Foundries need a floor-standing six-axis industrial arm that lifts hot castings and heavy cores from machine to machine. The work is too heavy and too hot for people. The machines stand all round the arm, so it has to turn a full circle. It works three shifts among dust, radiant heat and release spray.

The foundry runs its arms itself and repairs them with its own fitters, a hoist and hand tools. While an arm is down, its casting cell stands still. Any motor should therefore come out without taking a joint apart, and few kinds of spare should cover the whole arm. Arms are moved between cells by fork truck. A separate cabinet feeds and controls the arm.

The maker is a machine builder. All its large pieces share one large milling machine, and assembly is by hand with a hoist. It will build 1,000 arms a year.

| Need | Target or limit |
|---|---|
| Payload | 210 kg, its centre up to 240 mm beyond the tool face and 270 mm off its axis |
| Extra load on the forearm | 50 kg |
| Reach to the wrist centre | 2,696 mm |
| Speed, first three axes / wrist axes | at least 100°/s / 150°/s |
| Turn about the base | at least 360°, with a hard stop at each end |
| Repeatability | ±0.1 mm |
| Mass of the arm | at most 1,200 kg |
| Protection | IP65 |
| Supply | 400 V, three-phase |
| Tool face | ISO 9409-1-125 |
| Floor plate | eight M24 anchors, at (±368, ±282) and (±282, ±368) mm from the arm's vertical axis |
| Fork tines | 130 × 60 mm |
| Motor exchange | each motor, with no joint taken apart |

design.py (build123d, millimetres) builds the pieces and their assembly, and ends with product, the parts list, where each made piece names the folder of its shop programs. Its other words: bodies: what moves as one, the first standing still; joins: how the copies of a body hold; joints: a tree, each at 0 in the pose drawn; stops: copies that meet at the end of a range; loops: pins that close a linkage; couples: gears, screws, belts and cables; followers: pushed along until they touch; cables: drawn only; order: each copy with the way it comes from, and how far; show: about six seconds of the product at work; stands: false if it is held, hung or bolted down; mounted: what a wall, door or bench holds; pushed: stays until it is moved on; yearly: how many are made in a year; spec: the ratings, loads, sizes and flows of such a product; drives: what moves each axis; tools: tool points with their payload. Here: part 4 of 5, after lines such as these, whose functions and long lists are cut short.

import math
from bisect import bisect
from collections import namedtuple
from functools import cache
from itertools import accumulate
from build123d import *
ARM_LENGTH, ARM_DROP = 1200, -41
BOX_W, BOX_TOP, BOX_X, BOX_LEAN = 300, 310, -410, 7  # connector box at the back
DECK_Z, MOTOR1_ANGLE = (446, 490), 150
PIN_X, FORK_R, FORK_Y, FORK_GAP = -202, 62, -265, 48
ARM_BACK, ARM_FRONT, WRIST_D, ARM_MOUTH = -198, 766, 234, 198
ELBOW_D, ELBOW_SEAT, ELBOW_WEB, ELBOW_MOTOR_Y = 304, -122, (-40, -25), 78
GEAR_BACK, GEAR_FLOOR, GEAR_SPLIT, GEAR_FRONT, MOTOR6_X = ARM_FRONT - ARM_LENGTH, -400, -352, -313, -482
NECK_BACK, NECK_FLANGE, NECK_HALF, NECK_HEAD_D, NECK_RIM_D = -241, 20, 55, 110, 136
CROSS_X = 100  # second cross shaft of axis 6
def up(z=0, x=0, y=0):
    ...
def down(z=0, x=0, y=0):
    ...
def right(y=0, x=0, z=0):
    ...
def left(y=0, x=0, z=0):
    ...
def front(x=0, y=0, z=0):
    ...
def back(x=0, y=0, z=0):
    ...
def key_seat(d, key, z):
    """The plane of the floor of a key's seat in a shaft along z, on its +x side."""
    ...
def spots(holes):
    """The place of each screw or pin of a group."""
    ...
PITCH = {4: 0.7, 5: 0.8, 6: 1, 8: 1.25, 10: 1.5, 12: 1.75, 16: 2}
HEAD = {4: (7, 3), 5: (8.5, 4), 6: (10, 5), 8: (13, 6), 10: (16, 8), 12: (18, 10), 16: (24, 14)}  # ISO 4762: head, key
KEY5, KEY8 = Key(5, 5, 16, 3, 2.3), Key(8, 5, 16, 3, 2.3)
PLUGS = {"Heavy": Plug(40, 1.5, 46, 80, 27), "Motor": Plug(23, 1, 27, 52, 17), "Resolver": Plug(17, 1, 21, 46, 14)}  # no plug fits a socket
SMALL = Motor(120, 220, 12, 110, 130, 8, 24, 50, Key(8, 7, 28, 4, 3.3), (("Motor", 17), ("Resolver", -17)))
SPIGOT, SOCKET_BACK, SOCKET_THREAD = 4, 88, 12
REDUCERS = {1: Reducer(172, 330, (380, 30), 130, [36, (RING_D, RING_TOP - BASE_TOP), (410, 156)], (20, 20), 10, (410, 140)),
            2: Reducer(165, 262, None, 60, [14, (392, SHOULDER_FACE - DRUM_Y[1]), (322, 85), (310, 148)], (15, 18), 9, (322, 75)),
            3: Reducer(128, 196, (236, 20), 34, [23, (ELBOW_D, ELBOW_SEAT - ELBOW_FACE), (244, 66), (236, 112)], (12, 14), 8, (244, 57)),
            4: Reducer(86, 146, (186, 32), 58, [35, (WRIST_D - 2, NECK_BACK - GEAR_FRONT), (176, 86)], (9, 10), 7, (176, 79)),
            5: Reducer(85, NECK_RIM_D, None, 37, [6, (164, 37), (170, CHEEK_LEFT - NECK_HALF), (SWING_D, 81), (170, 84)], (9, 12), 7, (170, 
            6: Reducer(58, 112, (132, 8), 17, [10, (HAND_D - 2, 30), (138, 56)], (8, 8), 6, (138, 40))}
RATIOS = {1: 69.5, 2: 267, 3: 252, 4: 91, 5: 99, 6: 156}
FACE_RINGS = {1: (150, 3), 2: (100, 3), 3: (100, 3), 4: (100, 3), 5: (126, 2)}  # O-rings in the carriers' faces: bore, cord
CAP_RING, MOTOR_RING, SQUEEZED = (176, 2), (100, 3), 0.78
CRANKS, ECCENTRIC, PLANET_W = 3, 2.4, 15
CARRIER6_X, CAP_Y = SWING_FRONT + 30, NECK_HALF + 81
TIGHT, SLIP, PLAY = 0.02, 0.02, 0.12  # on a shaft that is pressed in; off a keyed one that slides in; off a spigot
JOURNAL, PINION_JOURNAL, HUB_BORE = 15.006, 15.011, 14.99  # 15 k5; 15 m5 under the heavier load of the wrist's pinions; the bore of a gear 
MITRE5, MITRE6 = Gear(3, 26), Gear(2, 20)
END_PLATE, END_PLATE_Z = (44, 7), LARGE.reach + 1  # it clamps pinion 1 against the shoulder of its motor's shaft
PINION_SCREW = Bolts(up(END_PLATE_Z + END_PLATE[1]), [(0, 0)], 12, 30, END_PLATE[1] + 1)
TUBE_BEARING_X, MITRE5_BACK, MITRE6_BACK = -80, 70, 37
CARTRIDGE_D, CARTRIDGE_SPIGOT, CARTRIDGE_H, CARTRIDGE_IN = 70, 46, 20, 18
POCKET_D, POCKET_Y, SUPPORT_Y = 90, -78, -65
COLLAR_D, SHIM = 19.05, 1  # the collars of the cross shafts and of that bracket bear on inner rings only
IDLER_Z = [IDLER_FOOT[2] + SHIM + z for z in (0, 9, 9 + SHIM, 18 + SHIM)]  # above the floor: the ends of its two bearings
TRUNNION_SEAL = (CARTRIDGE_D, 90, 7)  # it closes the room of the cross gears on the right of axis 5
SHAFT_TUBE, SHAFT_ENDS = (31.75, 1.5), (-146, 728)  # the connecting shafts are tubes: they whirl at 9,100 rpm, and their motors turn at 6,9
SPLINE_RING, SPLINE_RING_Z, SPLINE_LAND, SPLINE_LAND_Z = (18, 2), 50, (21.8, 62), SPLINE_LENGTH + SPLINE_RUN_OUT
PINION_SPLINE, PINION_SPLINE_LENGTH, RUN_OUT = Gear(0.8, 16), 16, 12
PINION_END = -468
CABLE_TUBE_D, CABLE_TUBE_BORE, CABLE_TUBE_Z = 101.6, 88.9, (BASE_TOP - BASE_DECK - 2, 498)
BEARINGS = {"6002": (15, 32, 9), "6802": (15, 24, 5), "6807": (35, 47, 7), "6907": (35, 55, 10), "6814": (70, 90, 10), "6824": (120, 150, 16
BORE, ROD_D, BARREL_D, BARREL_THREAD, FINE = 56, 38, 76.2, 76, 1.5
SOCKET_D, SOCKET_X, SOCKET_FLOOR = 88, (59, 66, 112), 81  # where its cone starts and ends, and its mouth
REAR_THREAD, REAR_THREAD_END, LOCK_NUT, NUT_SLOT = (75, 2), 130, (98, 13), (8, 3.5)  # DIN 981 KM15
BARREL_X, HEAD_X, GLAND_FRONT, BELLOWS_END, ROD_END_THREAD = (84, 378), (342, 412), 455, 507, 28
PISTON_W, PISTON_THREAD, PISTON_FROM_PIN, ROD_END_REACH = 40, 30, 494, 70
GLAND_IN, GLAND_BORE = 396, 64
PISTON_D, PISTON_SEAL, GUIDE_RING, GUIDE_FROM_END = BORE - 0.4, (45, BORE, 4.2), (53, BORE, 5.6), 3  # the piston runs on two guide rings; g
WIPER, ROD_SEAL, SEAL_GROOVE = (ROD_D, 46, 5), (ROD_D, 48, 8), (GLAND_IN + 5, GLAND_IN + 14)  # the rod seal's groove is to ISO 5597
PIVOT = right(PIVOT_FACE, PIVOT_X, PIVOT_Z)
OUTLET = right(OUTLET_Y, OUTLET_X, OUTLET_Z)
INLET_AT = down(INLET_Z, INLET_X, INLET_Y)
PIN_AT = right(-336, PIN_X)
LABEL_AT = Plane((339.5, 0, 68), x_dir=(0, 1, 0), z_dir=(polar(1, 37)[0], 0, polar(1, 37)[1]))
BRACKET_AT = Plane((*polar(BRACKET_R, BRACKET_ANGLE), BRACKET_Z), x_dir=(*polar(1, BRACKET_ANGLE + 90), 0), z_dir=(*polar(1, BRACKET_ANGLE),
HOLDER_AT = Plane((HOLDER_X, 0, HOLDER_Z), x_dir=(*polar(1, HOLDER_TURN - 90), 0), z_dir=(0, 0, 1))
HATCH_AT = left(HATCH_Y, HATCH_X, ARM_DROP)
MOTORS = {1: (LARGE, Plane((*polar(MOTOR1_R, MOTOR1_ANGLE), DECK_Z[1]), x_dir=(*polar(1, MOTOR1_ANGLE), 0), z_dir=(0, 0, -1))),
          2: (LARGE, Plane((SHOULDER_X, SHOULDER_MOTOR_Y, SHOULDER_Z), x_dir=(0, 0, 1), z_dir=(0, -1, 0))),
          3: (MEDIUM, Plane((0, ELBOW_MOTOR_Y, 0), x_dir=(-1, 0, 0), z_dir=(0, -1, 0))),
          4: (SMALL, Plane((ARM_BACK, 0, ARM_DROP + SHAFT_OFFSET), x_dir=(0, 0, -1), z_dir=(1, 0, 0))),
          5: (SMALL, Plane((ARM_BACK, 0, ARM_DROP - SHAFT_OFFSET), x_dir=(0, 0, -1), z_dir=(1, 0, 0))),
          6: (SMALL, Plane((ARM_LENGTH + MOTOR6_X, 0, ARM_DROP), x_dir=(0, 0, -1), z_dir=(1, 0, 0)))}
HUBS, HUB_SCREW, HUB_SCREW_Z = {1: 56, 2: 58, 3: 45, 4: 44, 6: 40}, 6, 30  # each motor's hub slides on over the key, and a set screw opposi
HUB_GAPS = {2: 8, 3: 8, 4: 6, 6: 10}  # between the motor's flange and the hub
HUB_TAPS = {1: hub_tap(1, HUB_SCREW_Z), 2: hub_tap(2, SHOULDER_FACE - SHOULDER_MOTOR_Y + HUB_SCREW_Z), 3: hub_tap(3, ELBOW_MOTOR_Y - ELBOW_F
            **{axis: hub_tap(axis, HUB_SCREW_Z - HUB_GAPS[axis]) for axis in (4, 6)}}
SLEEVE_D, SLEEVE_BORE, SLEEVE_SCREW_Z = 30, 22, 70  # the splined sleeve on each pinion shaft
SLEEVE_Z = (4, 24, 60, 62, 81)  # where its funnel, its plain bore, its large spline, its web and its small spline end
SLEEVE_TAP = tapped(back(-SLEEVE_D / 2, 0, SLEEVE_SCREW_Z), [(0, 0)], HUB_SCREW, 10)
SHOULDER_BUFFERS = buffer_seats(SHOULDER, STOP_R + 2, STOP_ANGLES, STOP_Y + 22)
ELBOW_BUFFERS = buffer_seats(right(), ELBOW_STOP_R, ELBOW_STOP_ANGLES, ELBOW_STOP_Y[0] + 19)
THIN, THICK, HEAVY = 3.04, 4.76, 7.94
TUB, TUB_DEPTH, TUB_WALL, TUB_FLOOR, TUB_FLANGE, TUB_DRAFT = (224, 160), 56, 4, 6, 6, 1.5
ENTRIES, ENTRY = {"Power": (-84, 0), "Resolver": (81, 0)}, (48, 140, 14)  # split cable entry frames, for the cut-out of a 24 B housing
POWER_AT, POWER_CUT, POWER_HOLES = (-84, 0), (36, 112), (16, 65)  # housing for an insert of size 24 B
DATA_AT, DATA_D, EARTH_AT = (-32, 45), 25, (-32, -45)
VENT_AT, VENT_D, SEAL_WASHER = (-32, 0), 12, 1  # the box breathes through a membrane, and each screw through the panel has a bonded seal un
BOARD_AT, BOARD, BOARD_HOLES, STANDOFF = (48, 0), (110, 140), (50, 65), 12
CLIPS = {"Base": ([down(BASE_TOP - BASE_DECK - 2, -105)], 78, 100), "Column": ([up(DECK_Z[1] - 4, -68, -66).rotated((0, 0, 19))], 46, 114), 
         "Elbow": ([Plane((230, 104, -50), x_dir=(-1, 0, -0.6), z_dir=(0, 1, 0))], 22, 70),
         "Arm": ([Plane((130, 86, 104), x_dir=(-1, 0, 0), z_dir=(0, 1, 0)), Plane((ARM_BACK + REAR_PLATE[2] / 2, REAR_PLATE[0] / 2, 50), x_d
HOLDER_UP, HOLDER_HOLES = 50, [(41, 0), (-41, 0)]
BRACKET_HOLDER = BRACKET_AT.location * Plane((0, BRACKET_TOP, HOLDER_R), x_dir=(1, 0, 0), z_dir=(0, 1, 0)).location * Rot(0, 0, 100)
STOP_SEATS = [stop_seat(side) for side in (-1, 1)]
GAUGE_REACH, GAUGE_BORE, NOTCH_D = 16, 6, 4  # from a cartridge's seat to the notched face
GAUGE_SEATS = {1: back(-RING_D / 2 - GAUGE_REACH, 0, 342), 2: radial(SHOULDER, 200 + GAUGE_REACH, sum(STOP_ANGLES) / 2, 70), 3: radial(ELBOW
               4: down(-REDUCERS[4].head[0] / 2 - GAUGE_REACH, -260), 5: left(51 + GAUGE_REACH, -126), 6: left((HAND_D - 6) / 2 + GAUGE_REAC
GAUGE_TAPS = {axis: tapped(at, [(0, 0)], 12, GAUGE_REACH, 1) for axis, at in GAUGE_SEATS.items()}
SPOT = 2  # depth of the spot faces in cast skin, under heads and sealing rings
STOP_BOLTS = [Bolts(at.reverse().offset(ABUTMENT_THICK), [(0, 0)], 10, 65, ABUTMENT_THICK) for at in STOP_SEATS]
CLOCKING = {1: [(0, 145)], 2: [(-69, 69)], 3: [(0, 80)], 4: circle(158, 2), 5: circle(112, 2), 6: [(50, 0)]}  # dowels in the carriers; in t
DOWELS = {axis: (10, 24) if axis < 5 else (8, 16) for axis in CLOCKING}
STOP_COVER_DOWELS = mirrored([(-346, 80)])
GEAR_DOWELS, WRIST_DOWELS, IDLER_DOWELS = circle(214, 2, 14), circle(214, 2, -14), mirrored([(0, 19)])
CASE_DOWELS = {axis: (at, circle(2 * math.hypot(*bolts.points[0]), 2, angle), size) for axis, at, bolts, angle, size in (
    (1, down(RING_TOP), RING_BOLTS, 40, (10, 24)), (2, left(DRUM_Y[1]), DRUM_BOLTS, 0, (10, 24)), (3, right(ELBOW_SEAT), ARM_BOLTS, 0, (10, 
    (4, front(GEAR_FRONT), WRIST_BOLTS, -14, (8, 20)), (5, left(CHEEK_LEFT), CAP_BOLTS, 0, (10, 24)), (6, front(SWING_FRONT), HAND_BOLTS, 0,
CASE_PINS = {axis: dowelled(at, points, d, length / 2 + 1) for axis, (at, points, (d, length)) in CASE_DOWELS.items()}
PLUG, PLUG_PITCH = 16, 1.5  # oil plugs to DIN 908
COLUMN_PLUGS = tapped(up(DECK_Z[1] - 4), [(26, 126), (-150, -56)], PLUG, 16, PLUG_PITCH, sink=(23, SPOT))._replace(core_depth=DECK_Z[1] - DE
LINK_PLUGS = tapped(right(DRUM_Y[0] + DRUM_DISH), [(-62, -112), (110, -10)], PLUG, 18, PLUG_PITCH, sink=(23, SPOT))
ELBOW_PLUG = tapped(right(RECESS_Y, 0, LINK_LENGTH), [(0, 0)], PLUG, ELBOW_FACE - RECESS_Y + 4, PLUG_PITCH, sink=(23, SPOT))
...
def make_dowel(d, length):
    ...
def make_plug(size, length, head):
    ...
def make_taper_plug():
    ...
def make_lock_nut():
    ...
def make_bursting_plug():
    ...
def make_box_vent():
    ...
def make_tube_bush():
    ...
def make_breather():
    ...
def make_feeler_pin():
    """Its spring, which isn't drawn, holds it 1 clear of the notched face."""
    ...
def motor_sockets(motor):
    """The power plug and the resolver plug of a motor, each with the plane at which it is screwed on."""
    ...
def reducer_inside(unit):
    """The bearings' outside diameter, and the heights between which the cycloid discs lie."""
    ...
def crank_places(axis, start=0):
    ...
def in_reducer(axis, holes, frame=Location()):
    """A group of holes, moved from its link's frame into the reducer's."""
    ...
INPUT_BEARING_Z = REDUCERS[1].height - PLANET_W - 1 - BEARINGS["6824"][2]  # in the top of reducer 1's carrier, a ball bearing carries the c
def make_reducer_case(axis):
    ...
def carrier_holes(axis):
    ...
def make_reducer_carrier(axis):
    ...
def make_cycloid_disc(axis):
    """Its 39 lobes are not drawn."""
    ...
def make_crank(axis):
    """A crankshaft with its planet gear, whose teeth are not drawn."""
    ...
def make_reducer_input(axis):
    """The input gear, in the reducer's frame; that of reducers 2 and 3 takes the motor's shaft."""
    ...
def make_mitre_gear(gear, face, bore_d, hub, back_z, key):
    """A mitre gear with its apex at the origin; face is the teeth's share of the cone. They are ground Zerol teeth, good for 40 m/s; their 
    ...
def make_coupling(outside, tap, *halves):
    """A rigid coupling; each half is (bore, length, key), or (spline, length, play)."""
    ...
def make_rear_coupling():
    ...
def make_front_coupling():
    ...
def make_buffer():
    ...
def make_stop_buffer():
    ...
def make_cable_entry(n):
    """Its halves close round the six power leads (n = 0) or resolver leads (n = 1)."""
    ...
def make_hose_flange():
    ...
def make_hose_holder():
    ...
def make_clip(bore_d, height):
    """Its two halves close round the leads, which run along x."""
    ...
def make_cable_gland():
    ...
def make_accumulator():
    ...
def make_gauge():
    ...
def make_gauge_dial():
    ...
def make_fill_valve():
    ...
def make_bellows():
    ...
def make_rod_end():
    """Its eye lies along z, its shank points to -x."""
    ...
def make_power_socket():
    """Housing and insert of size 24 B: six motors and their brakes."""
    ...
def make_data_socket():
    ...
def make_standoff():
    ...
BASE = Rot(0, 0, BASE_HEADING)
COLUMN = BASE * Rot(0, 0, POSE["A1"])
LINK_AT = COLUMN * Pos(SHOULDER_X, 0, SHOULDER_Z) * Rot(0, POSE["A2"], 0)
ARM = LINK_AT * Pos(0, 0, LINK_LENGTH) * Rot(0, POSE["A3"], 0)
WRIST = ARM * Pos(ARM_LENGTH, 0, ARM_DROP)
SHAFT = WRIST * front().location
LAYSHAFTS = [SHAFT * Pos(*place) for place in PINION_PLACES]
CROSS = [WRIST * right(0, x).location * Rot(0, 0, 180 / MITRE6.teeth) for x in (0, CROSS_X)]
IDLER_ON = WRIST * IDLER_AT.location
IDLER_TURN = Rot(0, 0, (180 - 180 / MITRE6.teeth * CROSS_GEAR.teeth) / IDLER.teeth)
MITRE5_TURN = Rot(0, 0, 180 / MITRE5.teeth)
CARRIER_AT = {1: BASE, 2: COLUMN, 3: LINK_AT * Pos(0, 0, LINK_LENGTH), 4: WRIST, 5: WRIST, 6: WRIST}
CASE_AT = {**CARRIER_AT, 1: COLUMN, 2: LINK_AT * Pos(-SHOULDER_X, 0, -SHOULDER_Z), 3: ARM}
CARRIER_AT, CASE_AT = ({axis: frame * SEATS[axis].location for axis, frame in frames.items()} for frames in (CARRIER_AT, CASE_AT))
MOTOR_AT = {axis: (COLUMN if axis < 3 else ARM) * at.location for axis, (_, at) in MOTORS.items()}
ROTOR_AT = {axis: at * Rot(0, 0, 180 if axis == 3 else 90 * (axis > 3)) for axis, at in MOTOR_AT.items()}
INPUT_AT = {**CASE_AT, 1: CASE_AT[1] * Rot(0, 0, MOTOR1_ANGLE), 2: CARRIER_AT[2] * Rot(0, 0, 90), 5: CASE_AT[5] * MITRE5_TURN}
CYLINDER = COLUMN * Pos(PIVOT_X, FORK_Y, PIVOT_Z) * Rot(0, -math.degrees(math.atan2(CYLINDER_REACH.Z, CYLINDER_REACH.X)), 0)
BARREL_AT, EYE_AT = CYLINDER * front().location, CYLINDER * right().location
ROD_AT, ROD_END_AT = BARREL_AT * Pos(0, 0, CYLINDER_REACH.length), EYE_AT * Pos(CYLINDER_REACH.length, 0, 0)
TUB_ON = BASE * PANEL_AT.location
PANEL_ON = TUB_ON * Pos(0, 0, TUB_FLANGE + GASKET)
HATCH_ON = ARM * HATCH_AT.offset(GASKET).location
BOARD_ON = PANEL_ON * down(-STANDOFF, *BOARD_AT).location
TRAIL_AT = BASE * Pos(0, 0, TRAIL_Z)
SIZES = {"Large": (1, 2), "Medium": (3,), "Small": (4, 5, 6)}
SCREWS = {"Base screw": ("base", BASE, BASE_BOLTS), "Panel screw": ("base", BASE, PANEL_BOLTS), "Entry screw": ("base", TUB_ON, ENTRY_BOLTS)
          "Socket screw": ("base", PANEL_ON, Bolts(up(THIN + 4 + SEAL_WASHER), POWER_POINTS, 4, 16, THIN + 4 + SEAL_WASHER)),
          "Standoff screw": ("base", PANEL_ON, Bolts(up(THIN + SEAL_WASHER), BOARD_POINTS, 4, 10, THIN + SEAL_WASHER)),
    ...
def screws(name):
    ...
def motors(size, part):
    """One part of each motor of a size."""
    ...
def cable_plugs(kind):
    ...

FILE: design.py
def seal_washers(*names):
    """A bonded seal under the head of each of these screws."""
    return [frame * place * Pos(0, 0, -SEAL_WASHER) * make_ring(bolts.size + 0.1, HEAD[bolts.size][0] + 1, SEAL_WASHER, 0.2) for _, frame, bolts in map(SCREWS.get, names) for place in spots(bolts)]


def clips(name, frame):
    feet, *sizes = CLIPS[name]
    return [frame * at.location * make_clip(*sizes) for at in feet]


def o_ring_bore(axis):
    return REDUCERS[axis].pilot[0] - 5


def reducer(axis, part):
    """The rings, discs or cranks of a reducer, or the O-ring on its case."""
    unit = REDUCERS[axis]
    seat, low, high = reducer_inside(unit)
    if part == "bearing":
        return [CASE_AT[axis] * Pos(0, 0, z) * make_ring(unit.carrier, seat, unit.bearing[1], 1) for z in (low - unit.bearing[1], high)]
    if part == "seal":
        return [CASE_AT[axis] * Pos(0, 0, unit.case[0]) * make_ring(unit.carrier, seat, unit.seal, 1)]
    if part == "O-ring":
        return [CASE_AT[axis] * Pos(0, 0, unit.pilot[1]) * make_o_ring(o_ring_bore(axis), 3)]
    if part == "disc":
        return [CARRIER_AT[axis] * Pos(0, 0, z) * make_cycloid_disc(axis) for z in (low + 1.5, (low + high) / 2 + 0.5)]
    return [CARRIER_AT[axis] * Pos(*place) * make_crank(axis) for place in crank_places(axis)]


BEARINGS_AT = {"6824": [COLUMN * Pos(0, 0, DECK_Z[0])],
               "6002": [shaft * Pos(0, 0, z) for shaft in LAYSHAFTS for z in (GEAR_FLOOR - 9, GEAR_SPLIT)] + [shaft * Pos(0, 0, NECK_HALF + z) for shaft in CROSS for z in (-CARTRIDGE_IN, CARTRIDGE_H - 9)]
                       + [IDLER_ON * Pos(0, 0, z) for z in IDLER_Z[::2]],
               "6802": [SHAFT * Pos(0, 0, z) for z in (TUBE_BACK, TUBE_FRONT - 10, TUBE_FRONT - 5)],
               "6807": [SHAFT * Pos(0, 0, TUBE_BACK)], "6907": [SHAFT * Pos(0, 0, TUBE_BEARING_X)], "6814": [CROSS[0] * Pos(0, 0, -SUPPORT_Y)]}
ENDS_AT = [shaft * Pos(0, 0, z - ARM_LENGTH) * Rot(turn, 0, 0) for shaft in LAYSHAFTS for z, turn in zip(SHAFT_ENDS, (0, 180))]
SLEEVES_AT = [shaft * Pos(0, 0, PINION_END - SLEEVE_Z[3]) for shaft in LAYSHAFTS]
HUB_SCREWS_AT = [*(ROTOR_AT[axis] * back((SLIP - motor.shaft) / 2 - HUB_SCREW, 0, HUB_SCREW_Z).location for axis, (motor, _) in MOTORS.items()),
                 *(place * back(-tip_d(PINION_SPLINE) / 2 - HUB_SCREW, 0, SLEEVE_SCREW_Z).location for place in SLEEVES_AT)]
KEYS_AT = [*(SHAFT * key_seat(15, KEY5, z).location for z in SHAFT6_KEYS), *(shaft * key_seat(15, KEY5, z).location for shaft in CROSS for z in CROSS_KEYS)]
MITRES_AT = [WRIST * back().location, *CROSS, WRIST * front(CROSS_X).location]
END_SCREWS_AT = [*(shaft * END_SCREW.at.location for shaft in CROSS), IDLER_ON * IDLER_SCREW.at.location]
GAUGES_AT = [frame * at.location for frame, at in zip((BASE, COLUMN, LINK_AT, WRIST, WRIST, WRIST), GAUGE_SEATS.values())]
DOWELS_AT = {size: [CARRIER_AT[axis] * Pos(*place, -size[1] / 2) for axis, places in CLOCKING.items() if DOWELS[axis] == size for place in places] for size in DOWELS.values()}
DOWELS_AT[8, 16] += [BASE * Pos(x, y, BOX_TOP - 8) for x, y in STOP_COVER_DOWELS]
DOWELS_AT[8, 20] = [SHAFT * Pos(x, y, z - 10) for z, points in ((GEAR_SPLIT, GEAR_DOWELS), (GEAR_BACK, WRIST_DOWELS)) for x, y in points]
CASE_DOWELS_AT = {axis: [frame * place * Pos(0, 0, -CASE_DOWELS[axis][2][1] / 2) for place in spots(CASE_PINS[axis])] for axis, frame in enumerate((COLUMN, LINK_AT, ARM, WRIST, WRIST, WRIST), 1)}
DRAINS_AT = [frame * holes.at.offset(-SPOT).location for frame, groups in ((BASE, [BASE_DRAIN]), (ARM, ELBOW_DRAINS), (SHAFT, [GEAR_DRAIN]), (WRIST, NECK_DRAINS + HEAD_DRAINS)) for holes in groups]
STOP_BUFFERS_AT, STOP_SCREWS_AT = [BASE * at.location for at in STOP_SEATS], [BASE * bolts.at.location for bolts in STOP_BOLTS]
BUFFERS_AT = [COLUMN * at.location for at in SHOULDER_BUFFERS] + [ARM * at.location for at in ELBOW_BUFFERS]
PLUGS_AT = [frame * place * Pos(0, 0, -holes.sink[1]) for frame, holes in ((COLUMN, COLUMN_PLUGS), (LINK_AT, LINK_PLUGS), (LINK_AT, ELBOW_PLUG)) for place in spots(holes)]
SMALL_PLUGS_AT = [frame * holes.at.offset(-holes.sink[1]).location for frame, groups in ((SHAFT, [GEAR_PLUG, KEY_PLUG]), (WRIST * left().location, [CAP_PLUG]), (WRIST, POCKET_PLUGS + HAND_PLUGS)) for holes in groups]
SMALL_PLUGS_AT += [CYLINDER * BLEEDER.offset(-SPOT).location]
BUSHES_AT = [BASE * down(CABLE_TUBE_Z[0]).location, BASE * up(CABLE_TUBE_Z[1]).location]
FLANGES_AT = [COLUMN * OUTLET.location, LINK_AT * INLET_AT.offset(THIN).location]
HOLDERS_AT = [COLUMN * BRACKET_HOLDER, ARM * HOLDER_AT.location]
FACE_RINGS_AT = [*(CARRIER_AT[axis] for axis in (2, 3, 4)), *(MOTOR_AT[axis] * Pos(0, 0, SPIGOT) for axis in (1, 2, 6))]
GLANDS_AT = [HATCH_ON * place for place in spots(GLANDS)]


def face_ring(ring, place):
    """An O-ring between a face and the floor of its groove, which lies toward +z."""
    return place * Pos(0, 0, SQUEEZED * ring[1] / 2) * make_o_ring(*ring)


def bearings(name, inner):
    return [place * bearing_ring(name, inner) for place in BEARINGS_AT[name]]


if __name__ == "__main__":
    assembly = Compound(children=[
        BASE * make_base(),  # Base-1
        BASE * make_cable_tube(),  # Cable tube-1
        *[place * make_tube_bush() for place in BUSHES_AT],  # Tube bush
        BASE * LABEL_AT.location * make_name_plate(),  # Name plate-1
        PANEL_ON * make_connector_panel(),  # Connector panel-1
        TUB_ON * make_board_box(),  # Board box-1
        TUB_ON * Pos(0, 0, TUB_FLANGE) * make_panel_gasket(),  # Panel gasket-1
        TUB_ON * Pos(*ENTRIES["Power"], -TUB_DEPTH) * make_cable_entry(0),  # Power entry-1
        TUB_ON * Pos(*ENTRIES["Resolver"], -TUB_DEPTH) * make_cable_entry(1),  # Resolver entry-1
        PANEL_ON * Pos(*POWER_AT, THIN) * make_power_socket(),  # Power socket-1
        PANEL_ON * Pos(*DATA_AT, THIN) * make_data_socket(),  # Data socket-1
        PANEL_ON * Pos(*DATA_AT, -5) * make_nut(DATA_D, 30, 5),  # Socket nut-1
        PANEL_ON * Pos(*EARTH_AT, THIN) * make_nut(6, 10, 5.2),  # Earth nut-1
        *[PANEL_ON * down(0, x, y).location * make_nut(4, 7, 5) for x, y in POWER_POINTS],  # Panel nut
        *seal_washers("Socket screw", "Standoff screw"),  # Seal washer
        *seal_washers("Earth stud"),  # Earth washer
        PANEL_ON * Pos(*VENT_AT, THIN) * make_box_vent(),  # Box vent-1
        PANEL_ON * Pos(*VENT_AT, -3) * make_nut(VENT_D, 15, 3),  # Vent nut-1
        *clips("Base", BASE),  # Base clip
        *clips("Column", COLUMN),  # Column clip
        *clips("Deck", COLUMN),  # Deck clip
        *clips("Elbow", ARM),  # Elbow clip
        *clips("Arm", ARM),  # Arm clip
        *[PANEL_ON * Pos(x, y, -STANDOFF) * make_standoff() for x, y in BOARD_POINTS],  # Standoff
        BOARD_ON * make_converter_board(),  # Converter board-1
        TRAIL_AT * make_trailing_stop(),  # Trailing stop-1
        *[place * make_stop_buffer() for place in STOP_BUFFERS_AT],  # Stop buffer
        *[place * make_screw(STOP_BOLTS[0].size, STOP_BOLTS[0].length) for place in STOP_SCREWS_AT],  # Stop screw
        BASE * make_stop_cover(),  # Stop cover-1

        COLUMN * make_column(),  # Column-1
        COLUMN * Pos(0, 0, DECK_Z[1] - 16) * make_ring(100, 125, 12),  # Deck seal-1
        MOTOR_AT[1] * make_pinion_1(),  # Pinion 1-1
        MOTOR_AT[1] * Pos(0, 0, END_PLATE_Z) * make_end_plate(),  # End plate-1
        COLUMN * PIVOT.location * make_pivot_pin(),  # Pivot pin-1
        COLUMN * PIVOT.location * make_pivot_cap(),  # Pivot cap-1
        COLUMN * BRACKET_AT.location * make_hose_bracket(),  # Hose bracket-1
        *[HOLDERS_AT[0] * down(-THICK, x, y).location * make_nut(8, 13, 9.2) for x, y in HOLDER_HOLES],  # Clamp nut

        EYE_AT * make_cylinder_eye(),  # Cylinder eye-1
        EYE_AT * Pos(0, 0, -17.5) * make_ring(50, 61.9, 35),  # Eye bearing inner-1
        EYE_AT * Pos(0, 0, -14) * make_ring(62, 75, 28),  # Eye bearing outer-1
        BARREL_AT * Pos(0, 0, SOCKET_X[2]) * make_lock_nut(),  # Lock nut-1
        EYE_AT * BREATHER.at.location * make_breather(),  # Breather-1
        BARREL_AT * make_barrel(),  # Barrel-1
        BARREL_AT * Pos(0, 0, BARREL_RING) * make_o_ring(70, 2),  # Barrel O-ring-1
        CYLINDER * make_cylinder_head(),  # Cylinder head-1
        BARREL_AT * make_gland(),  # Gland-1
        BARREL_AT * Pos(0, 0, GLAND_IN + 8) * make_o_ring(59, 3),  # Gland O-ring-1
        BARREL_AT * Pos(0, 0, SEAL_GROOVE[1] - ROD_SEAL[2]) * make_ring(ROD_SEAL[0] - 0.8, ROD_SEAL[1] + 0.6, ROD_SEAL[2]),  # Rod seal-1
        BARREL_AT * Pos(0, 0, GLAND_FRONT - WIPER[2]) * make_ring(WIPER[0] - 0.6, WIPER[1] + 0.2, WIPER[2]),  # Wiper-1
        BARREL_AT * make_bellows(),  # Bellows-1
        *[CYLINDER * at.offset(-SPOT).location * make_accumulator() for at in EAR_SEATS],  # Accumulator
        CYLINDER * GAUGE_AT.offset(-SPOT).location * make_gauge(),  # Gauge-1
        CYLINDER * GAUGE_AT.offset(-SPOT).location * make_gauge_dial(),  # Gauge dial-1
        CYLINDER * VALVE_AT.offset(-SPOT).location * make_fill_valve(),  # Fill valve-1
        CYLINDER * BURST_PORT.offset(-SPOT).location * make_bursting_plug(),  # Bursting plug-1
        ROD_AT * make_piston_rod(),  # Piston rod-1
        ROD_AT * make_piston(),  # Piston-1
        ROD_AT * Pos(0, 0, PISTON_GROOVES[1][1] + 0.1) * make_ring(PISTON_SEAL[0], BORE + 1.4, PISTON_SEAL[2] - 0.2),  # Piston seal-1
        *[ROD_AT * Pos(0, 0, z + 0.1) * make_ring(GUIDE_RING[0], BORE - 0.04, GUIDE_RING[2] - 0.2) for _, z in PISTON_GROOVES[::2]],  # Guide ring
        ROD_AT * Pos(0, 0, ROD_RING) * make_o_ring(25, 2),  # Rod O-ring-1
        ROD_END_AT * make_rod_end(),  # Rod end-1
        ROD_END_AT * Pos(0, 0, 0.8 - FORK_GAP / 2) * make_ring(35, 51.9, FORK_GAP - 1.6),  # Rod end ball-1

        LINK_AT * make_link_arm(),  # Link arm-1

        LINK_AT * PIN_AT.location * make_fork_pin(),  # Fork pin-1
        LINK_AT * INLET_AT.location * make_inlet_plate(),  # Inlet plate-1

        ARM * make_forearm(),  # Forearm-1
        ARM * HATCH_AT.location * make_hatch_gasket(),  # Hatch gasket-1
        HATCH_ON * make_hatch_cover(),  # Hatch cover-1
        ARM * right(ELBOW_WEB[0] + 9).location * make_ring(45, 62, 8),  # Elbow seal-1
        *[shaft * Pos(0, 0, ARM_BACK - ARM_LENGTH + HUB_GAPS[4]) * make_rear_coupling() for shaft in LAYSHAFTS],  # Rear coupling
        *[shaft * Pos(0, 0, -ARM_LENGTH) * make_connecting_shaft() for shaft in LAYSHAFTS],  # Connecting shaft
        *[place * make_shaft_end() for place in ENDS_AT],  # Shaft end
        *[place * Pos(0, 0, SPLINE_RING_Z) * make_o_ring(*SPLINE_RING) for place in ENDS_AT[1::2]],  # Spline O-ring
        *[place * make_front_coupling() for place in SLEEVES_AT],  # Front coupling
        SHAFT * Pos(0, 0, MOTOR6_X + HUB_GAPS[6]) * make_coupling(HUBS[6], HUB_TAPS[6], (SMALL.shaft, 41, SMALL.key), (HUB_BORE, 22, KEY5)),  # Wrist coupling-1

        SHAFT * make_gear_housing(),  # Gear housing-1
        SHAFT * make_bearing_plate(),  # Bearing plate-1
        *[place * make_dowel(8, 20) for place in DOWELS_AT[8, 20] + CASE_DOWELS_AT[4]],  # Housing dowel
        *[shaft * Pos(0, 0, GEAR_BACK - SPIGOT) * make_ring(15, 26, 7) for shaft in LAYSHAFTS],  # Pinion seal
        LAYSHAFTS[0] * make_pinion_shaft_4(),  # Pinion shaft 4-1
        LAYSHAFTS[1] * make_pinion_shaft_5(),  # Pinion shaft 5-1
        SHAFT * make_wheel_4(),  # Wheel 4-1
        SHAFT * make_wheel_5(),  # Wheel 5-1
        SHAFT * make_wrist_tube(),  # Wrist tube-1
        SHAFT * make_wrist_shaft(),  # Wrist shaft-1
        WRIST * make_neck(),  # Neck-1
        WRIST * make_swing_housing(),  # Swing housing-1
        WRIST * right(SUPPORT_Y + TRUNNION_SEAL[2] + 0.5).location * make_ring(*TRUNNION_SEAL),  # Trunnion seal-1
        SHAFT * Pos(0, 0, TUBE_FRONT) * make_ring(15.1, 18, SHIM, 0.2),  # Mitre shim-1
        *[place * make_mitre_gear(MITRE5, 0.24, 35, 48, MITRE5_BACK, KEY8) for place in (MITRES_AT[0], WRIST * left().location * MITRE5_TURN)],  # Large mitre gear
        *[place * make_mitre_gear(MITRE6, 0.3, HUB_BORE, 25, MITRE6_BACK, KEY5) for place in MITRES_AT],  # Small mitre gear
        *[WRIST * right(-NECK_HALF, x).location * Rot(0, 0, turn) * make_bearing_cartridge() for x, turn in ((0, 45), (CROSS_X, 0))],  # Bearing cartridge
        *[shaft * make_cross_shaft() for shaft in CROSS],  # Cross shaft
        *[shaft * make_cross_gear() for shaft in CROSS],  # Cross gear
        IDLER_ON * make_idler_bracket(),  # Idler bracket-1
        *[IDLER_ON * Pos(x, y, -6) * make_dowel(5, 12) for x, y in IDLER_DOWELS],  # Idler dowel
        IDLER_ON * IDLER_TURN * make_idler_gear(),  # Idler gear-1
        IDLER_ON * Pos(0, 0, IDLER_Z[1]) * make_ring(15.1, 18, SHIM, 0.2),  # Idler shim-1
        *[place * Pos(0, 0, -END_SCREW.grip) * make_ring(5.5, 18, END_SCREW.grip) for place in END_SCREWS_AT],  # End washer
        *[place * make_screw(END_SCREW.size, END_SCREW.length) for place in END_SCREWS_AT],  # End screw
        WRIST * make_cover_gasket(),  # Cover gasket-1
        WRIST * make_side_cover(),  # Side cover-1
        WRIST * left().location * make_reducer_cap(),  # Reducer cap-1
        SHAFT * make_tool_flange(),  # Tool flange-1

        *[place * make_set_screw(HUB_SCREW) for place in HUB_SCREWS_AT],  # Hub screw
        face_ring(FACE_RINGS[1], CARRIER_AT[1]),  # Base O-ring-1
        *[face_ring(MOTOR_RING, place) for place in FACE_RINGS_AT],  # Face O-ring
        face_ring(FACE_RINGS[5], CARRIER_AT[5]),  # Neck O-ring-1
        face_ring(CAP_RING, WRIST * right(CAP_Y).location),  # Cap O-ring-1
        *[shaft * Pos(0, 0, NECK_HALF + CARTRIDGE_RING) * make_o_ring(43, 2) for shaft in CROSS],  # Cartridge O-ring
        *[place * make_key(KEY5) for place in KEYS_AT],  # Key
        *[SHAFT * key_seat(35, KEY8, z).location * make_key(KEY8) for z in TUBE_KEYS],  # Tube key
        *[place * make_dowel(10, 24) for place in DOWELS_AT[10, 24]],  # Carrier dowel
        *[place * make_dowel(8, 16) for place in DOWELS_AT[8, 16] + CASE_DOWELS_AT[6]],  # Short dowel
        *[place * make_dowel(10, 24) for axis in (1, 2, 3, 5) for place in CASE_DOWELS_AT[axis]],  # Case dowel
        *[place * make_mastering_cartridge() for place in GAUGES_AT],  # Mastering cartridge
        *[place * Pos(0, 0, GAUGE_Z[0]) * make_ring(3.04, GAUGE_BORE - 2 * SLIP, GAUGE_Z[1] - GAUGE_Z[0]) for place in GAUGES_AT],  # Feeler sleeve
        *[place * make_feeler_pin() for place in GAUGES_AT],  # Feeler pin
        *[place * make_buffer() for place in BUFFERS_AT],  # Buffer
        *[place * make_plug(PLUG, 12, 21) for place in PLUGS_AT],  # Oil plug
        *[place * make_plug(10, 8, 14) for place in SMALL_PLUGS_AT],  # Small plug
        *[place * make_taper_plug() for place in DRAINS_AT],  # Drain screw
        *[place * make_hose_flange() for place in FLANGES_AT],  # Hose flange
        *[place * make_hose_holder() for place in HOLDERS_AT],  # Hose holder
        *[place * make_cable_gland() for place in GLANDS_AT],  # Cable gland
        *cable_plugs("Heavy"),  # Heavy plug
        *cable_plugs("Motor"),  # Motor plug
        *cable_plugs("Resolver"),  # Resolver plug

        *bearings("6824", True),  # Bearing 6824 inner
        *bearings("6824", False),  # Bearing 6824 outer
        *bearings("6002", True),  # Bearing 6002 inner
        *bearings("6002", False),  # Bearing 6002 outer
        *bearings("6802", True),  # Bearing 6802 inner
        *bearings("6802", False),  # Bearing 6802 outer
        *bearings("6807", True),  # Bearing 6807 inner
        *bearings("6807", False),  # Bearing 6807 outer
        *bearings("6907", True),  # Bearing 6907 inner
        *bearings("6907", False),  # Bearing 6907 outer
        *bearings("6814", True),  # Bearing 6814 inner
        *bearings("6814", False),  # Bearing 6814 outer

        *motors("Large", "housing"),  # Large motor housing
        *motors("Large", "stator"),  # Large motor stator
        *motors("Large", "rotor"),  # Large motor rotor
        *motors("Large", "brake"),  # Large motor brake
        *motors("Large", "resolver"),  # Large motor resolver
        *motors("Large", "bearing"),  # Large motor bearing
        *motors("Medium", "housing"),  # Medium motor housing
        *motors("Medium", "stator"),  # Medium motor stator
        *motors("Medium", "rotor"),  # Medium motor rotor
        *motors("Medium", "brake"),  # Medium motor brake
        *motors("Medium", "resolver"),  # Medium motor resolver
        *motors("Medium", "bearing"),  # Medium motor bearing
        *motors("Small", "housing"),  # Small motor housing
        *motors("Small", "stator"),  # Small motor stator
        *motors("Small", "rotor"),  # Small motor rotor
        *motors("Small", "brake"),  # Small motor brake
        *motors("Small", "resolver"),  # Small motor resolver
        *motors("Small", "bearing"),  # Small motor bearing

        CASE_AT[1] * make_reducer_case(1),  # Reducer 1 case-1
        CARRIER_AT[1] * make_reducer_carrier(1),  # Reducer 1 carrier-1
        INPUT_AT[1] * make_reducer_input(1),  # Reducer 1 input-1
        CARRIER_AT[1] * Pos(0, 0, INPUT_BEARING_Z) * make_ring(*BEARINGS["6824"]),  # Reducer 1 input bearing-1
        *reducer(1, "bearing"),  # Reducer 1 bearing
        *reducer(1, "seal"),  # Reducer 1 seal
        *reducer(1, "O-ring"),  # Reducer 1 O-ring
        *reducer(1, "disc"),  # Reducer 1 disc
        *reducer(1, "crank"),  # Reducer 1 crank
        CASE_AT[2] * make_reducer_case(2),  # Reducer 2 case-1
        CARRIER_AT[2] * make_reducer_carrier(2),  # Reducer 2 carrier-1
        INPUT_AT[2] * make_reducer_input(2),  # Reducer 2 input-1
        *reducer(2, "bearing"),  # Reducer 2 bearing
        *reducer(2, "seal"),  # Reducer 2 seal
        *reducer(2, "O-ring"),  # Reducer 2 O-ring
        *reducer(2, "disc"),  # Reducer 2 disc
        *reducer(2, "crank"),  # Reducer 2 crank
        CASE_AT[3] * make_reducer_case(3),  # Reducer 3 case-1
        CARRIER_AT[3] * make_reducer_carrier(3),  # Reducer 3 carrier-1
        INPUT_AT[3] * make_reducer_input(3),  # Reducer 3 input-1
        *reducer(3, "bearing"),  # Reducer 3 bearing
        *reducer(3, "seal"),  # Reducer 3 seal
        *reducer(3, "O-ring"),  # Reducer 3 O-ring
        *reducer(3, "disc"),  # Reducer 3 disc
        *reducer(3, "crank"),  # Reducer 3 crank
        CASE_AT[4] * make_reducer_case(4),  # Reducer 4 case-1
        CARRIER_AT[4] * make_reducer_carrier(4),  # Reducer 4 carrier-1
        INPUT_AT[4] * make_reducer_input(4),  # Reducer 4 input-1
        *reducer(4, "bearing"),  # Reducer 4 bearing
        *reducer(4, "seal"),  # Reducer 4 seal
        *reducer(4, "O-ring"),  # Reducer 4 O-ring
        CASE_AT[5] * make_reducer_case(5),  # Reducer 5 case-1
        CARRIER_AT[5] * make_reducer_carrier(5),  # Reducer 5 carrier-1
        INPUT_AT[5] * make_reducer_input(5),  # Reducer 5 input-1
        *reducer(5, "bearing"),  # Reducer 5 bearing
        *reducer(5, "seal"),  # Reducer 5 seal
        *reducer(5, "O-ring"),  # Reducer 5 O-ring
        CASE_AT[6] * make_reducer_case(6),  # Reducer 6 case-1
        CARRIER_AT[6] * make_reducer_carrier(6),  # Reducer 6 carrier-1
        INPUT_AT[6] * make_reducer_input(6),  # Reducer 6 input-1
        *reducer(6, "bearing"),  # Reducer 6 bearing
        *reducer(6, "seal"),  # Reducer 6 seal
        *reducer(6, "O-ring"),  # Reducer 6 O-ring

        *screws("Base screw"),  # Base screw
        *screws("Panel screw"),  # Panel screw
        *screws("Entry screw"),  # Entry screw
        *screws("Stop cover screw"),  # Stop cover screw
        *screws("Socket screw"),  # Socket screw
        *screws("Standoff screw"),  # Standoff screw
        *screws("Board screw"),  # Board screw
        *screws("Earth stud"),  # Earth stud
        *screws("Ring screw"),  # Ring screw
        *screws("Shoulder screw"),  # Shoulder screw
        *screws("Pivot screw"),  # Pivot screw
        *screws("Outlet screw"),  # Outlet screw
        *screws("Bracket screw"),  # Bracket screw
        *screws("Clamp screw"),  # Clamp screw
        *screws("Pinion screw"),  # Pinion screw
        *screws("Gland screw"),  # Gland screw
        *screws("Drum screw"),  # Drum screw
        *screws("Elbow screw"),  # Elbow screw
        *screws("Fork screw"),  # Fork screw
        *screws("Inlet screw"),  # Inlet screw
        *screws("Arm screw"),  # Arm screw
        *screws("Holder screw"),  # Holder screw
        *screws("Hatch screw"),  # Hatch screw
        *screws("Wrist screw"),  # Wrist screw
        *screws("Housing screw"),  # Housing screw
        *screws("Neck screw"),  # Neck screw
        *screws("Carrier screw"),  # Carrier screw
        *screws("Trunnion screw"),  # Trunnion screw
        *screws("Cap screw"),  # Cap screw
        *screws("Hand screw"),  # Hand screw
        *screws("Cartridge screw"),  # Cartridge screw
        *screws("Cover screw"),  # Cover screw
        *screws("Idler screw"),  # Idler screw
        *screws("Flange screw"),  # Flange screw
        *screws("Motor 1 screw"),  # Motor 1 screw
        *screws("Motor 2 screw"),  # Motor 2 screw
        *screws("Motor 3 screw"),  # Motor 3 screw
        *screws("Motor 4 screw"),  # Motor 4 screw
        *screws("Motor 5 screw"),  # Motor 5 screw
        *screws("Motor 6 screw"),  # Motor 6 screw
    ])


# ---- The product
ORANGE, BLACK, SILVER, STEEL, DARK = "#f57a00 paint", "#151515 paint", "#c9cbd0 paint", "steel", "blackened steel"
IRON, CAST_ALLOY, ALLOY, TOUGH, CASE_STEEL, C45, MILD = "ductile iron", "aluminium A356", "aluminium 6061-T6", "alloy steel 42CrMo4", "case-hardening steel 16MnCr5", "steel C45", "mild steel S235"
STRONG = "structural steel S355"
X, Y, Z = Vector(1, 0, 0), Vector(0, 1, 0), Vector(0, 0, 1)


def point(frame, *place):
    return list((frame * Pos(*place)).position)


def way(frame, direction):
    return list(Vector(point(frame, *Vector(direction).normalized())) - frame.position)


def copies(name, *numbers):
    return [f"{name}-{n}" for n in numbers]


def one(*names):
    return [f"{name}-1" for name in names]


def several(name, count):
    return copies(name, *range(1, count + 1))


def thread(male, d, pitch, z0, z1, at=Location()):
    return {"male": male, "d": d, "pitch": pitch, "from": point(at, 0, 0, z0), "to": point(at, 0, 0, z1)}


def threads_in(holes):
    return [thread(False, holes.d, holes.pitch, 0, -holes.depth, place) for place in spots(holes)] if holes.pitch else []


def made(name, material, finish, *threads):
    return {name: {"folder": name.lower().replace(" ", "_"), "material": material, "finish": finish, **({"threads": list(threads)} if threads else {})}}


def bought(name, sold_as, grams=None, finish=STEEL, *threads, material="steel"):
    own = {"grams": grams, "material": material} if grams else {}
    return {name: {"bought": sold_as, "finish": finish, **own, **({"threads": list(threads)} if threads else {})}}


def rubber(name, sold_as, grams, compound="FKM"):
    return bought(name, sold_as, grams, "black rubber", material=f"rubber {compound}")


MOTOR_NAMES = {size: f"servomotor 400 V {rating}, with 24 V brake, resolver, PTC thermal protector and shaft seal" for size, rating in
               (("Large", "5.5 kW, 26 N m at rest, 22 A, up to 5500 rpm"), ("Medium", "5 kW, 24 N m at rest, 20 A, up to 5000 rpm"), ("Small", "2.4 kW, 7.5 N m at rest, 8 A, up to 7000 rpm"))}
MOTOR_GRAMS = {"Large": (6500, 9400, 5700, 3300, 300, 400), "Medium": (4800, 7700, 4700, 2200, 300, 300), "Small": (2600, 3500, 2400, 1300, 300, 200)}
MOTOR_PARTS = {"housing": BLACK, "stator": "copper", "rotor": STEEL, "brake": DARK, "resolver": "copper", "bearing": STEEL}
REDUCER_GRAMS = {1: (50000, 46500, 8800, 2600, 150, 11000, 1700, 540), 2: (27000, 21000, 1900, 1400, 90, 10000, 2300), 3: (10000, 13000, 1400, 650, 50, 3600, 1100),
                 4: (6300, 9500, 1100, 260, 25), 5: (5500, 6400, 800, 290, 25), 6: (2100, 3700, 110, 140, 15)}
ROD_END_NAME = "hydraulic rod end with sealed, PTFE-lined spherical bearing 35 and spacer rings, M28x1.5"
EYE_BEARING_NAME = "spherical plain bearing GE 50 UK-2RS, sealed and PTFE-lined"
FEELER_NAME = "sprung feeler pin 3x31, hardened, in a sealed sleeve 6x22"
SCREW_CLASSES = {**dict.fromkeys(("Base", "Shoulder", "Elbow", "Neck", "Carrier", "Flange"), " 12.9"), **dict.fromkeys(("Ring", "Drum", "Arm", "Wrist", "Housing", "Cap", "Hand"), " 10.9")}  # in the reducers' carriers and cases
REDUCER_PARTS = {"case": 1, "carrier": 1, "input": 1, "bearing": 2, "seal": 1, "disc": 2, "crank": CRANKS, "input bearing": 1}

PIECES = {}
for entry in [
    made("Base", IRON, BLACK), made("Column", IRON, ORANGE, *threads_in(GAUGE_TAPS[2])), made("Link arm", IRON, ORANGE, *threads_in(GAUGE_TAPS[3])),
    made("Forearm", CAST_ALLOY, ORANGE), made("Gear housing", CAST_ALLOY, SILVER), made("Bearing plate", ALLOY, SILVER), made("Neck", IRON, SILVER),
    made("Swing housing", CAST_ALLOY, SILVER, *threads_in(GAUGE_TAPS[5])), made("Side cover", CAST_ALLOY, SILVER), made("Reducer cap", ALLOY, SILVER), made("Tool flange", TOUGH, STEEL), made("Cover gasket", "rubber NBR", "black rubber"),
    made("Cable tube", MILD, STEEL), made("Pinion 1", CASE_STEEL, STEEL, *threads_in(HUB_TAPS[1])), made("Wheel 4", CASE_STEEL, STEEL), made("Wheel 5", CASE_STEEL, STEEL), made("Cross gear", CASE_STEEL, STEEL),
    made("Idler gear", CASE_STEEL, STEEL), made("Idler bracket", C45, STEEL, *threads_in(IDLER_SCREW.taps())), made("End plate", TOUGH, STEEL),
    made("Pinion shaft 4", CASE_STEEL, STEEL), made("Pinion shaft 5", CASE_STEEL, STEEL), made("Wrist tube", TOUGH, STEEL), made("Wrist shaft", TOUGH, STEEL), made("Cross shaft", TOUGH, STEEL),
    made("Connecting shaft", STRONG, STEEL), made("Shaft end", CASE_STEEL, STEEL), made("Bearing cartridge", C45, STEEL), made("Pivot pin", TOUGH, STEEL), made("Pivot cap", C45, DARK), made("Fork pin", TOUGH, STEEL),
    made("Cylinder eye", IRON, BLACK, thread(False, *REAR_THREAD, EYE_BORE[2][1], SOCKET_X[2], front().location)),
    made("Barrel", STRONG, BLACK, thread(True, *REAR_THREAD, BARREL_X[0], REAR_THREAD_END), thread(True, BARREL_THREAD, FINE, HEAD_X[0] - 2, BARREL_X[1] - 20)),
    made("Cylinder head", IRON, BLACK, thread(False, BARREL_THREAD, FINE, HEAD_X[0], BARREL_X[1] - 16, front().location)), made("Gland", "cast iron", BLACK),
    made("Piston", "cast iron", STEEL, thread(False, 24, 2, ROD_BACK, ROD_BACK + PISTON_THREAD - 0.5)),
    made("Piston rod", TOUGH, "chrome", *(thread(True, *sizes) for sizes in ROD_THREADS)),
    made("Mastering cartridge", "stainless steel 303", "stainless steel", thread(True, 12, 1, -10, -2)),
    made("Connector panel", MILD, BLACK), made("Inlet plate", MILD, BLACK), made("Hose bracket", STRONG, BLACK), made("Trailing stop", STRONG, BLACK),
    made("Name plate", "aluminium 5052-H32", "aluminium"), made("Converter board", "FR4", "#1c6b35 plastic"),
    made("Board box", CAST_ALLOY, BLACK), made("Panel gasket", "rubber NBR", "black rubber"), made("Stop cover", MILD, BLACK, *threads_in(GAUGE_TAPS[1]._replace(depth=HEAVY))),
    made("Hatch cover", MILD, ORANGE), made("Hatch gasket", "rubber NBR", "black rubber"),

    bought("Power socket", "heavy-duty connector 24 B, 600 V 70 A, bulkhead housing with insert and flange gasket", 450, "#8d9094 paint", material="aluminium"),
    bought("Data socket", "M23 panel socket, 17 poles, 24 V, with O-ring", 60, "nickel", thread(True, DATA_D, 1.5, -18, 0), material="brass"),
    bought("Socket nut", "lock nut M25x1.5", 12, "nickel", thread(False, DATA_D, 1.5, 0, 5), material="brass"),
    *(bought(f"{kind} plug", f"M{plug.thread} {sold_as}", grams, "#202020 plastic", thread(False, plug.thread, plug.pitch, -SOCKET_THREAD, 0), material="zinc") for (kind, plug), (sold_as, grams) in
      zip(PLUGS.items(), (("power plug, 6 poles, keyed, 630 V 70 A", 380), ("power plug, 6 poles, keyed, 630 V 30 A", 110), ("signal plug, 8 poles, keyed, screened", 50)))),
    bought("Seal washer", "bonded seal M4, self-centring, NBR", 0.2), bought("Earth washer", "bonded seal M6, self-centring, NBR", 0.4),
    bought("Box vent", "membrane vent M12x1.5, IP67, with O-ring", 3, "black plastic", thread(True, VENT_D, 1.5, -10, 0), material="PA6"),
    bought("Vent nut", "lock nut M12x1.5", 2, "nickel", thread(False, VENT_D, 1.5, 0, 3), material="brass"),
    bought("Tube bush", "push-in cable bush for a bore of 89, with a rounded rim", 35, "black plastic", material="PA6"),
    bought("Lock nut", "slotted lock nut DIN 981 KM15, M75x2", 270, DARK, thread(False, *REAR_THREAD, 0, LOCK_NUT[1])),
    bought("Bursting plug", "bursting disc plug M10x1, 300 bar, with sealing ring", 14, "stainless steel", thread(True, 10, 1, -8, 0), material="stainless steel"),
    bought("Standoff", "hexagon spacer M4x12, tapped through", 3, "brass", thread(False, 4, PITCH[4], 0, STANDOFF), material="brass"),
    bought("Cable gland", "cable gland M20x1.5", 30, "nickel", thread(True, 20, 1.5, -9, 0), material="brass"),
    bought("Earth nut", "ISO4032 M6"), bought("Clamp nut", "ISO7040 M8"), bought("Panel nut", "ISO10511 M4"), bought("Carrier dowel", "ISO2338 10x24"), bought("Housing dowel", "ISO2338 8x20"), bought("Short dowel", "ISO2338 8x16"),
    bought("Case dowel", "ISO2338 10x24"), bought("Idler dowel", "ISO2338 5x12"),
    bought("Key", "parallel key DIN 6885 A 5x5x16", 3), bought("Tube key", "parallel key DIN 6885 A 8x5x16, low form", 5),
    bought("Oil plug", "screw plug DIN 908 M16x1.5 with sealing ring", 24, STEEL, thread(True, PLUG, PLUG_PITCH, -12, 0)), bought("Small plug", "screw plug DIN 908 M10x1 with sealing ring", 7, STEEL, thread(True, 10, 1, -8, 0)),
    bought("Drain screw", "taper pipe screw DIN 906 M16x1.5, coated with sealant", 12, STEEL, thread(True, PLUG, PLUG_PITCH, -10, 0)),
    bought("Breather", "sintered bronze breather filter M10x1, 40 um", 10, "brass", thread(True, 10, 1, -7, 0), material="brass"),
    *(bought(f"{name} entry", f"split cable gland frame 24 B, IP65, with gasket and grommets for six {name.lower()} leads", 90, "black plastic", material="PA6") for name in ENTRIES),
    bought("Feeler sleeve", FEELER_NAME, 3, "stainless steel", material="stainless steel"), bought("Feeler pin", FEELER_NAME, 2, "stainless steel", material="stainless steel"),
    *(bought(f"{name} shim", "shim ring DIN 988 15x18x1", 0.6) for name in ("Mitre", "Idler")),
    bought("Buffer", "polyurethane buffer 44x36x25 with M10 stud", 60, "white plastic", thread(True, 10, PITCH[10], -13, 0), material="polyurethane"),
    bought("Stop buffer", "polyurethane crash buffer 52x46x45 on a steel back with M10 bush", 210, "black plastic", thread(False, 10, PITCH[10], 0, 18), material="polyurethane"),
    bought("Stop screw", f"ISO4762 M{STOP_BOLTS[0].size}x{STOP_BOLTS[0].length}", finish=DARK),
    rubber("Bellows", "rod bellows 38 / 62, 50 to 300 long, with a clamp at each end", 160, "CR"), rubber("Rod seal", "rod seal 38x48x8", 7, "NBR"), rubber("Wiper", "rod wiper 38x46x5", 4, "NBR"),
    rubber("Piston seal", "piston seal 56x45x4.2, PTFE slide ring on a rubber ring, 400 bar", 6, "NBR"),
    {"Guide ring": {**bought("Guide ring", "split piston guide ring 56x53x5.6, bronze-filled PTFE", 4, "#6b5138 plastic", material="PTFE")["Guide ring"], "flexible": True}},
    rubber("Deck seal", "shaft seal 100x125x12", 90), rubber("Elbow seal", "shaft seal 45x62x8", 22), rubber("Pinion seal", "shaft seal 15x26x7", 5),
    rubber("Trunnion seal", "shaft seal {}x{}x{} with dust lip".format(*TRUNNION_SEAL), 32),
    bought("Barrel O-ring", "ORING 70x2", finish="black rubber"), bought("Gland O-ring", "ORING 59x3", finish="black rubber"),
    *(bought(f"{name} O-ring", "ORING {}x{}".format(*ring), finish="black rubber")
      for name, ring in (("Rod", (25, 2)), ("Cartridge", (43, 2)), ("Base", FACE_RINGS[1]), ("Face", MOTOR_RING), ("Neck", FACE_RINGS[5]), ("Cap", CAP_RING), ("Spline", SPLINE_RING))),
    bought("End washer", "wide washer DIN 440 M5, 5.5x18x2", 4), bought("End screw", f"ISO4762 M{END_SCREW.size}x{END_SCREW.length}", finish=DARK),
    *(bought(f"{name} clip", f"rubber-lined clip {bore_d} on an M8 stud with lock nut", 40 + bore_d, "zinc steel", thread(True, 8, PITCH[8], -10, 0)) for name, (_, bore_d, _) in CLIPS.items()),
    bought("Hose flange", "flange fitting for corrugated hose 56", 70, "black plastic", material="PA6"), bought("Hose holder", "holder for corrugated hose 56", 130, "black plastic", material="PA6"),
    bought("Eye bearing inner", EYE_BEARING_NAME, 270), bought("Eye bearing outer", EYE_BEARING_NAME, 300),
    bought("Rod end", ROD_END_NAME, 900, DARK, thread(False, ROD_END_THREAD, FINE, ROD_END_REACH - 34, ROD_END_REACH, back().location)), bought("Rod end ball", ROD_END_NAME, 420),
    bought("Accumulator", "diaphragm accumulator 0.75 l, 330 bar, charged to 158 bar, with sealing ring", 3400, BLACK, thread(True, 18, 1.5, -11, 0)),
    bought("Gauge", "pressure gauge 63, 400 bar, with sealing ring", 190, "stainless steel", thread(True, 12, 1.5, -9, 0)), bought("Gauge dial", "pressure gauge 63, 400 bar, with sealing ring", 15, "white paint", material="aluminium"),
    bought("Fill valve", "test coupling M12x1.5 with cap and sealing ring, 400 bar", 70, "#e3d21c plastic", thread(True, 12, 1.5, -9, 0)),
    bought("Rear coupling", "rigid coupling, keyed 24 / splined 18 teeth of module 1", 600, STEEL, *threads_in(HUB_TAPS[4])),
    bought("Front coupling", "hardened sleeve with centre web, splined 18 teeth of module 1 / 16 of module 0.8, packed with grease", 260, STEEL, *threads_in(SLEEVE_TAP)),
    bought("Wrist coupling", "rigid keyed coupling 24 / 15", 430, STEEL, *threads_in(HUB_TAPS[6])), bought("Hub screw", f"ISO4026 M{HUB_SCREW}x{HUB_SCREW}", finish=DARK),
    bought("Large mitre gear", "Zerol mitre gear of a matched pair, module 3, 26 teeth, hardened, teeth ground", 440),
    bought("Small mitre gear", "Zerol mitre gear of a matched pair, module 2, 20 teeth, hardened, teeth ground", 75),
    *(bought(f"Bearing {name} {ring}", "ball bearing {} C3, open, {}x{}x{}".format(name, *BEARINGS[name]), grams / 2) for name, grams in (("6002", 30), ("6802", 7)) for ring in ("inner", "outer")),
    *(bought(f"Bearing {name} {ring}", "ball bearing {} 2RS C3, {}x{}x{}".format(name, *BEARINGS[name]), grams / 2) for name, grams in (("6807", 30), ("6907", 76), ("6814", 140), ("6824", 540)) for ring in ("inner", "outer")),
    *(bought(name, f"ISO4762 M{bolts.size}x{bolts.length}" + SCREW_CLASSES.get(name.split()[0], ""),
             finish=ORANGE if name.split()[0] in ("Drum", "Elbow", "Arm") else "zinc steel" if frame is WRIST or name == "Fork screw" else DARK)
      for name, (_, frame, bolts) in SCREWS.items()),
    *(bought(f"Reducer {axis} O-ring", f"ORING {o_ring_bore(axis)}x3", finish="black rubber") for axis in REDUCERS)]:
    PIECES |= entry
for size, (axis, *_) in SIZES.items():
    taps = {"housing": [thread(True, plug.thread, plug.pitch, -SOCKET_THREAD, 0, at.location) for plug, at in motor_sockets(MOTORS[axis][0])], "rotor": threads_in(PINION_SCREW.taps()) * (size == "Large")}
    for (part, finish), grams in zip(MOTOR_PARTS.items(), MOTOR_GRAMS[size]):
        PIECES |= bought(f"{size} motor {part}", MOTOR_NAMES[size], grams, finish, *taps.get(part, ()))
for axis, masses in REDUCER_GRAMS.items():
    finishes = {"case": ORANGE if axis < 4 else SILVER, "carrier": BLACK if axis == 1 else ORANGE if axis < 4 else SILVER, "seal": "black rubber"}
    for part, grams in zip(REDUCER_PARTS, masses):
        taps = threads_in(carrier_holes(axis)) if part == "carrier" else threads_in(HUB_TAPS[axis]) if part == "input" and axis in (2, 3) else []
        taps += threads_in(in_reducer(axis, GAUGE_TAPS[axis])) if part == "case" and axis in (4, 6) else []
        PIECES |= bought(f"Reducer {axis} {part}", f"cycloidal reducer {RATIOS[axis]}:1, axis {axis}", grams, finishes.get(part, STEEL), *taps)


def motor_copies(axis, *parts):
    """The copies of one motor: of these parts, or of all."""
    size = next(size for size, axes in SIZES.items() if axis in axes)
    n = SIZES[size].index(axis) + 1
    return [copy for part in parts or MOTOR_PARTS for copy in copies(f"{size} motor {part}", *((2 * n - 1, 2 * n) if part == "bearing" else (n,)))]


def reducer_copies(axis, *parts):
    return [copy for part in parts or REDUCER_PARTS if f"Reducer {axis} {part}" in PIECES for copy in several(f"Reducer {axis} {part}", REDUCER_PARTS.get(part, 1))]


def plug_copies(axis):
    return [f"Heavy plug-{axis}" if axis < 4 else f"Motor plug-{axis - 3}", f"Resolver plug-{axis}"]


def case_dowels(axis):
    return {4: copies("Housing dowel", 5, 6), 5: copies("Case dowel", 7, 8), 6: copies("Short dowel", 6, 7)}.get(axis) or copies("Case dowel", 2 * axis - 1, 2 * axis)


def fixed(*axes):
    """What stands still of these motors, with their plugs."""
    return [copy for axis in axes for copy in motor_copies(axis, "housing", "stator", "brake", "resolver", "bearing") + plug_copies(axis)]


def case(axis):
    return reducer_copies(axis, "case", "bearing", "seal", "O-ring") + case_dowels(axis)


def carrier(axis):
    return reducer_copies(axis, "carrier", "disc", "crank")


def inner(name, *numbers):
    return copies(f"Bearing {name} inner", *numbers or (1,))


def outer(name, *numbers):
    return copies(f"Bearing {name} outer", *numbers or (1,))


def layshaft(n):
    return [*motor_copies(n + 3, "rotor"), *(f"{name}-{n}" for name in ("Rear coupling", "Connecting shaft", "Front coupling")), f"Pinion shaft {n + 3}-1", *inner("6002", 2 * n - 1, 2 * n),
            *copies("Shaft end", 2 * n - 1, 2 * n), f"Spline O-ring-{n}", f"Hub screw-{n + 6}"]


def gauges(*axes):
    return [f"{name}-{axis}" for axis in axes for name in ("Mastering cartridge", "Feeler sleeve", "Feeler pin")]


def cross_shaft(n):
    return [f"Cross shaft-{n}", f"Cross gear-{n}", f"Small mitre gear-{n + 1}", *copies("Key", 2 * n + 1, 2 * n + 2), *inner("6002", 2 * n + 3, 2 * n + 4), f"End washer-{n}", f"End screw-{n}"]


BODIES = {
    "base": one("Base"),
    "trailing stop": one("Trailing stop"),

    "column": [*one("Column", "Deck seal", "Pivot pin", "Pivot cap", "Eye bearing inner", "Hose bracket", "Hose flange", "Hose holder"), *several("Clamp nut", 2), *several("Buffer", 2), *several("Oil plug", 2),
               *gauges(2), "Carrier dowel-2", *one("Column clip", "Deck clip"), *copies("Face O-ring", 1, 4, 5), *outer("6824"), *case(1), *carrier(2), *fixed(1, 2)],
    "centre gear": one("Reducer 1 input") + inner("6824"),
    "rotor 1": motor_copies(1, "rotor") + one("Pinion 1", "End plate"),
    "rotor 2": motor_copies(2, "rotor") + one("Reducer 2 input"),
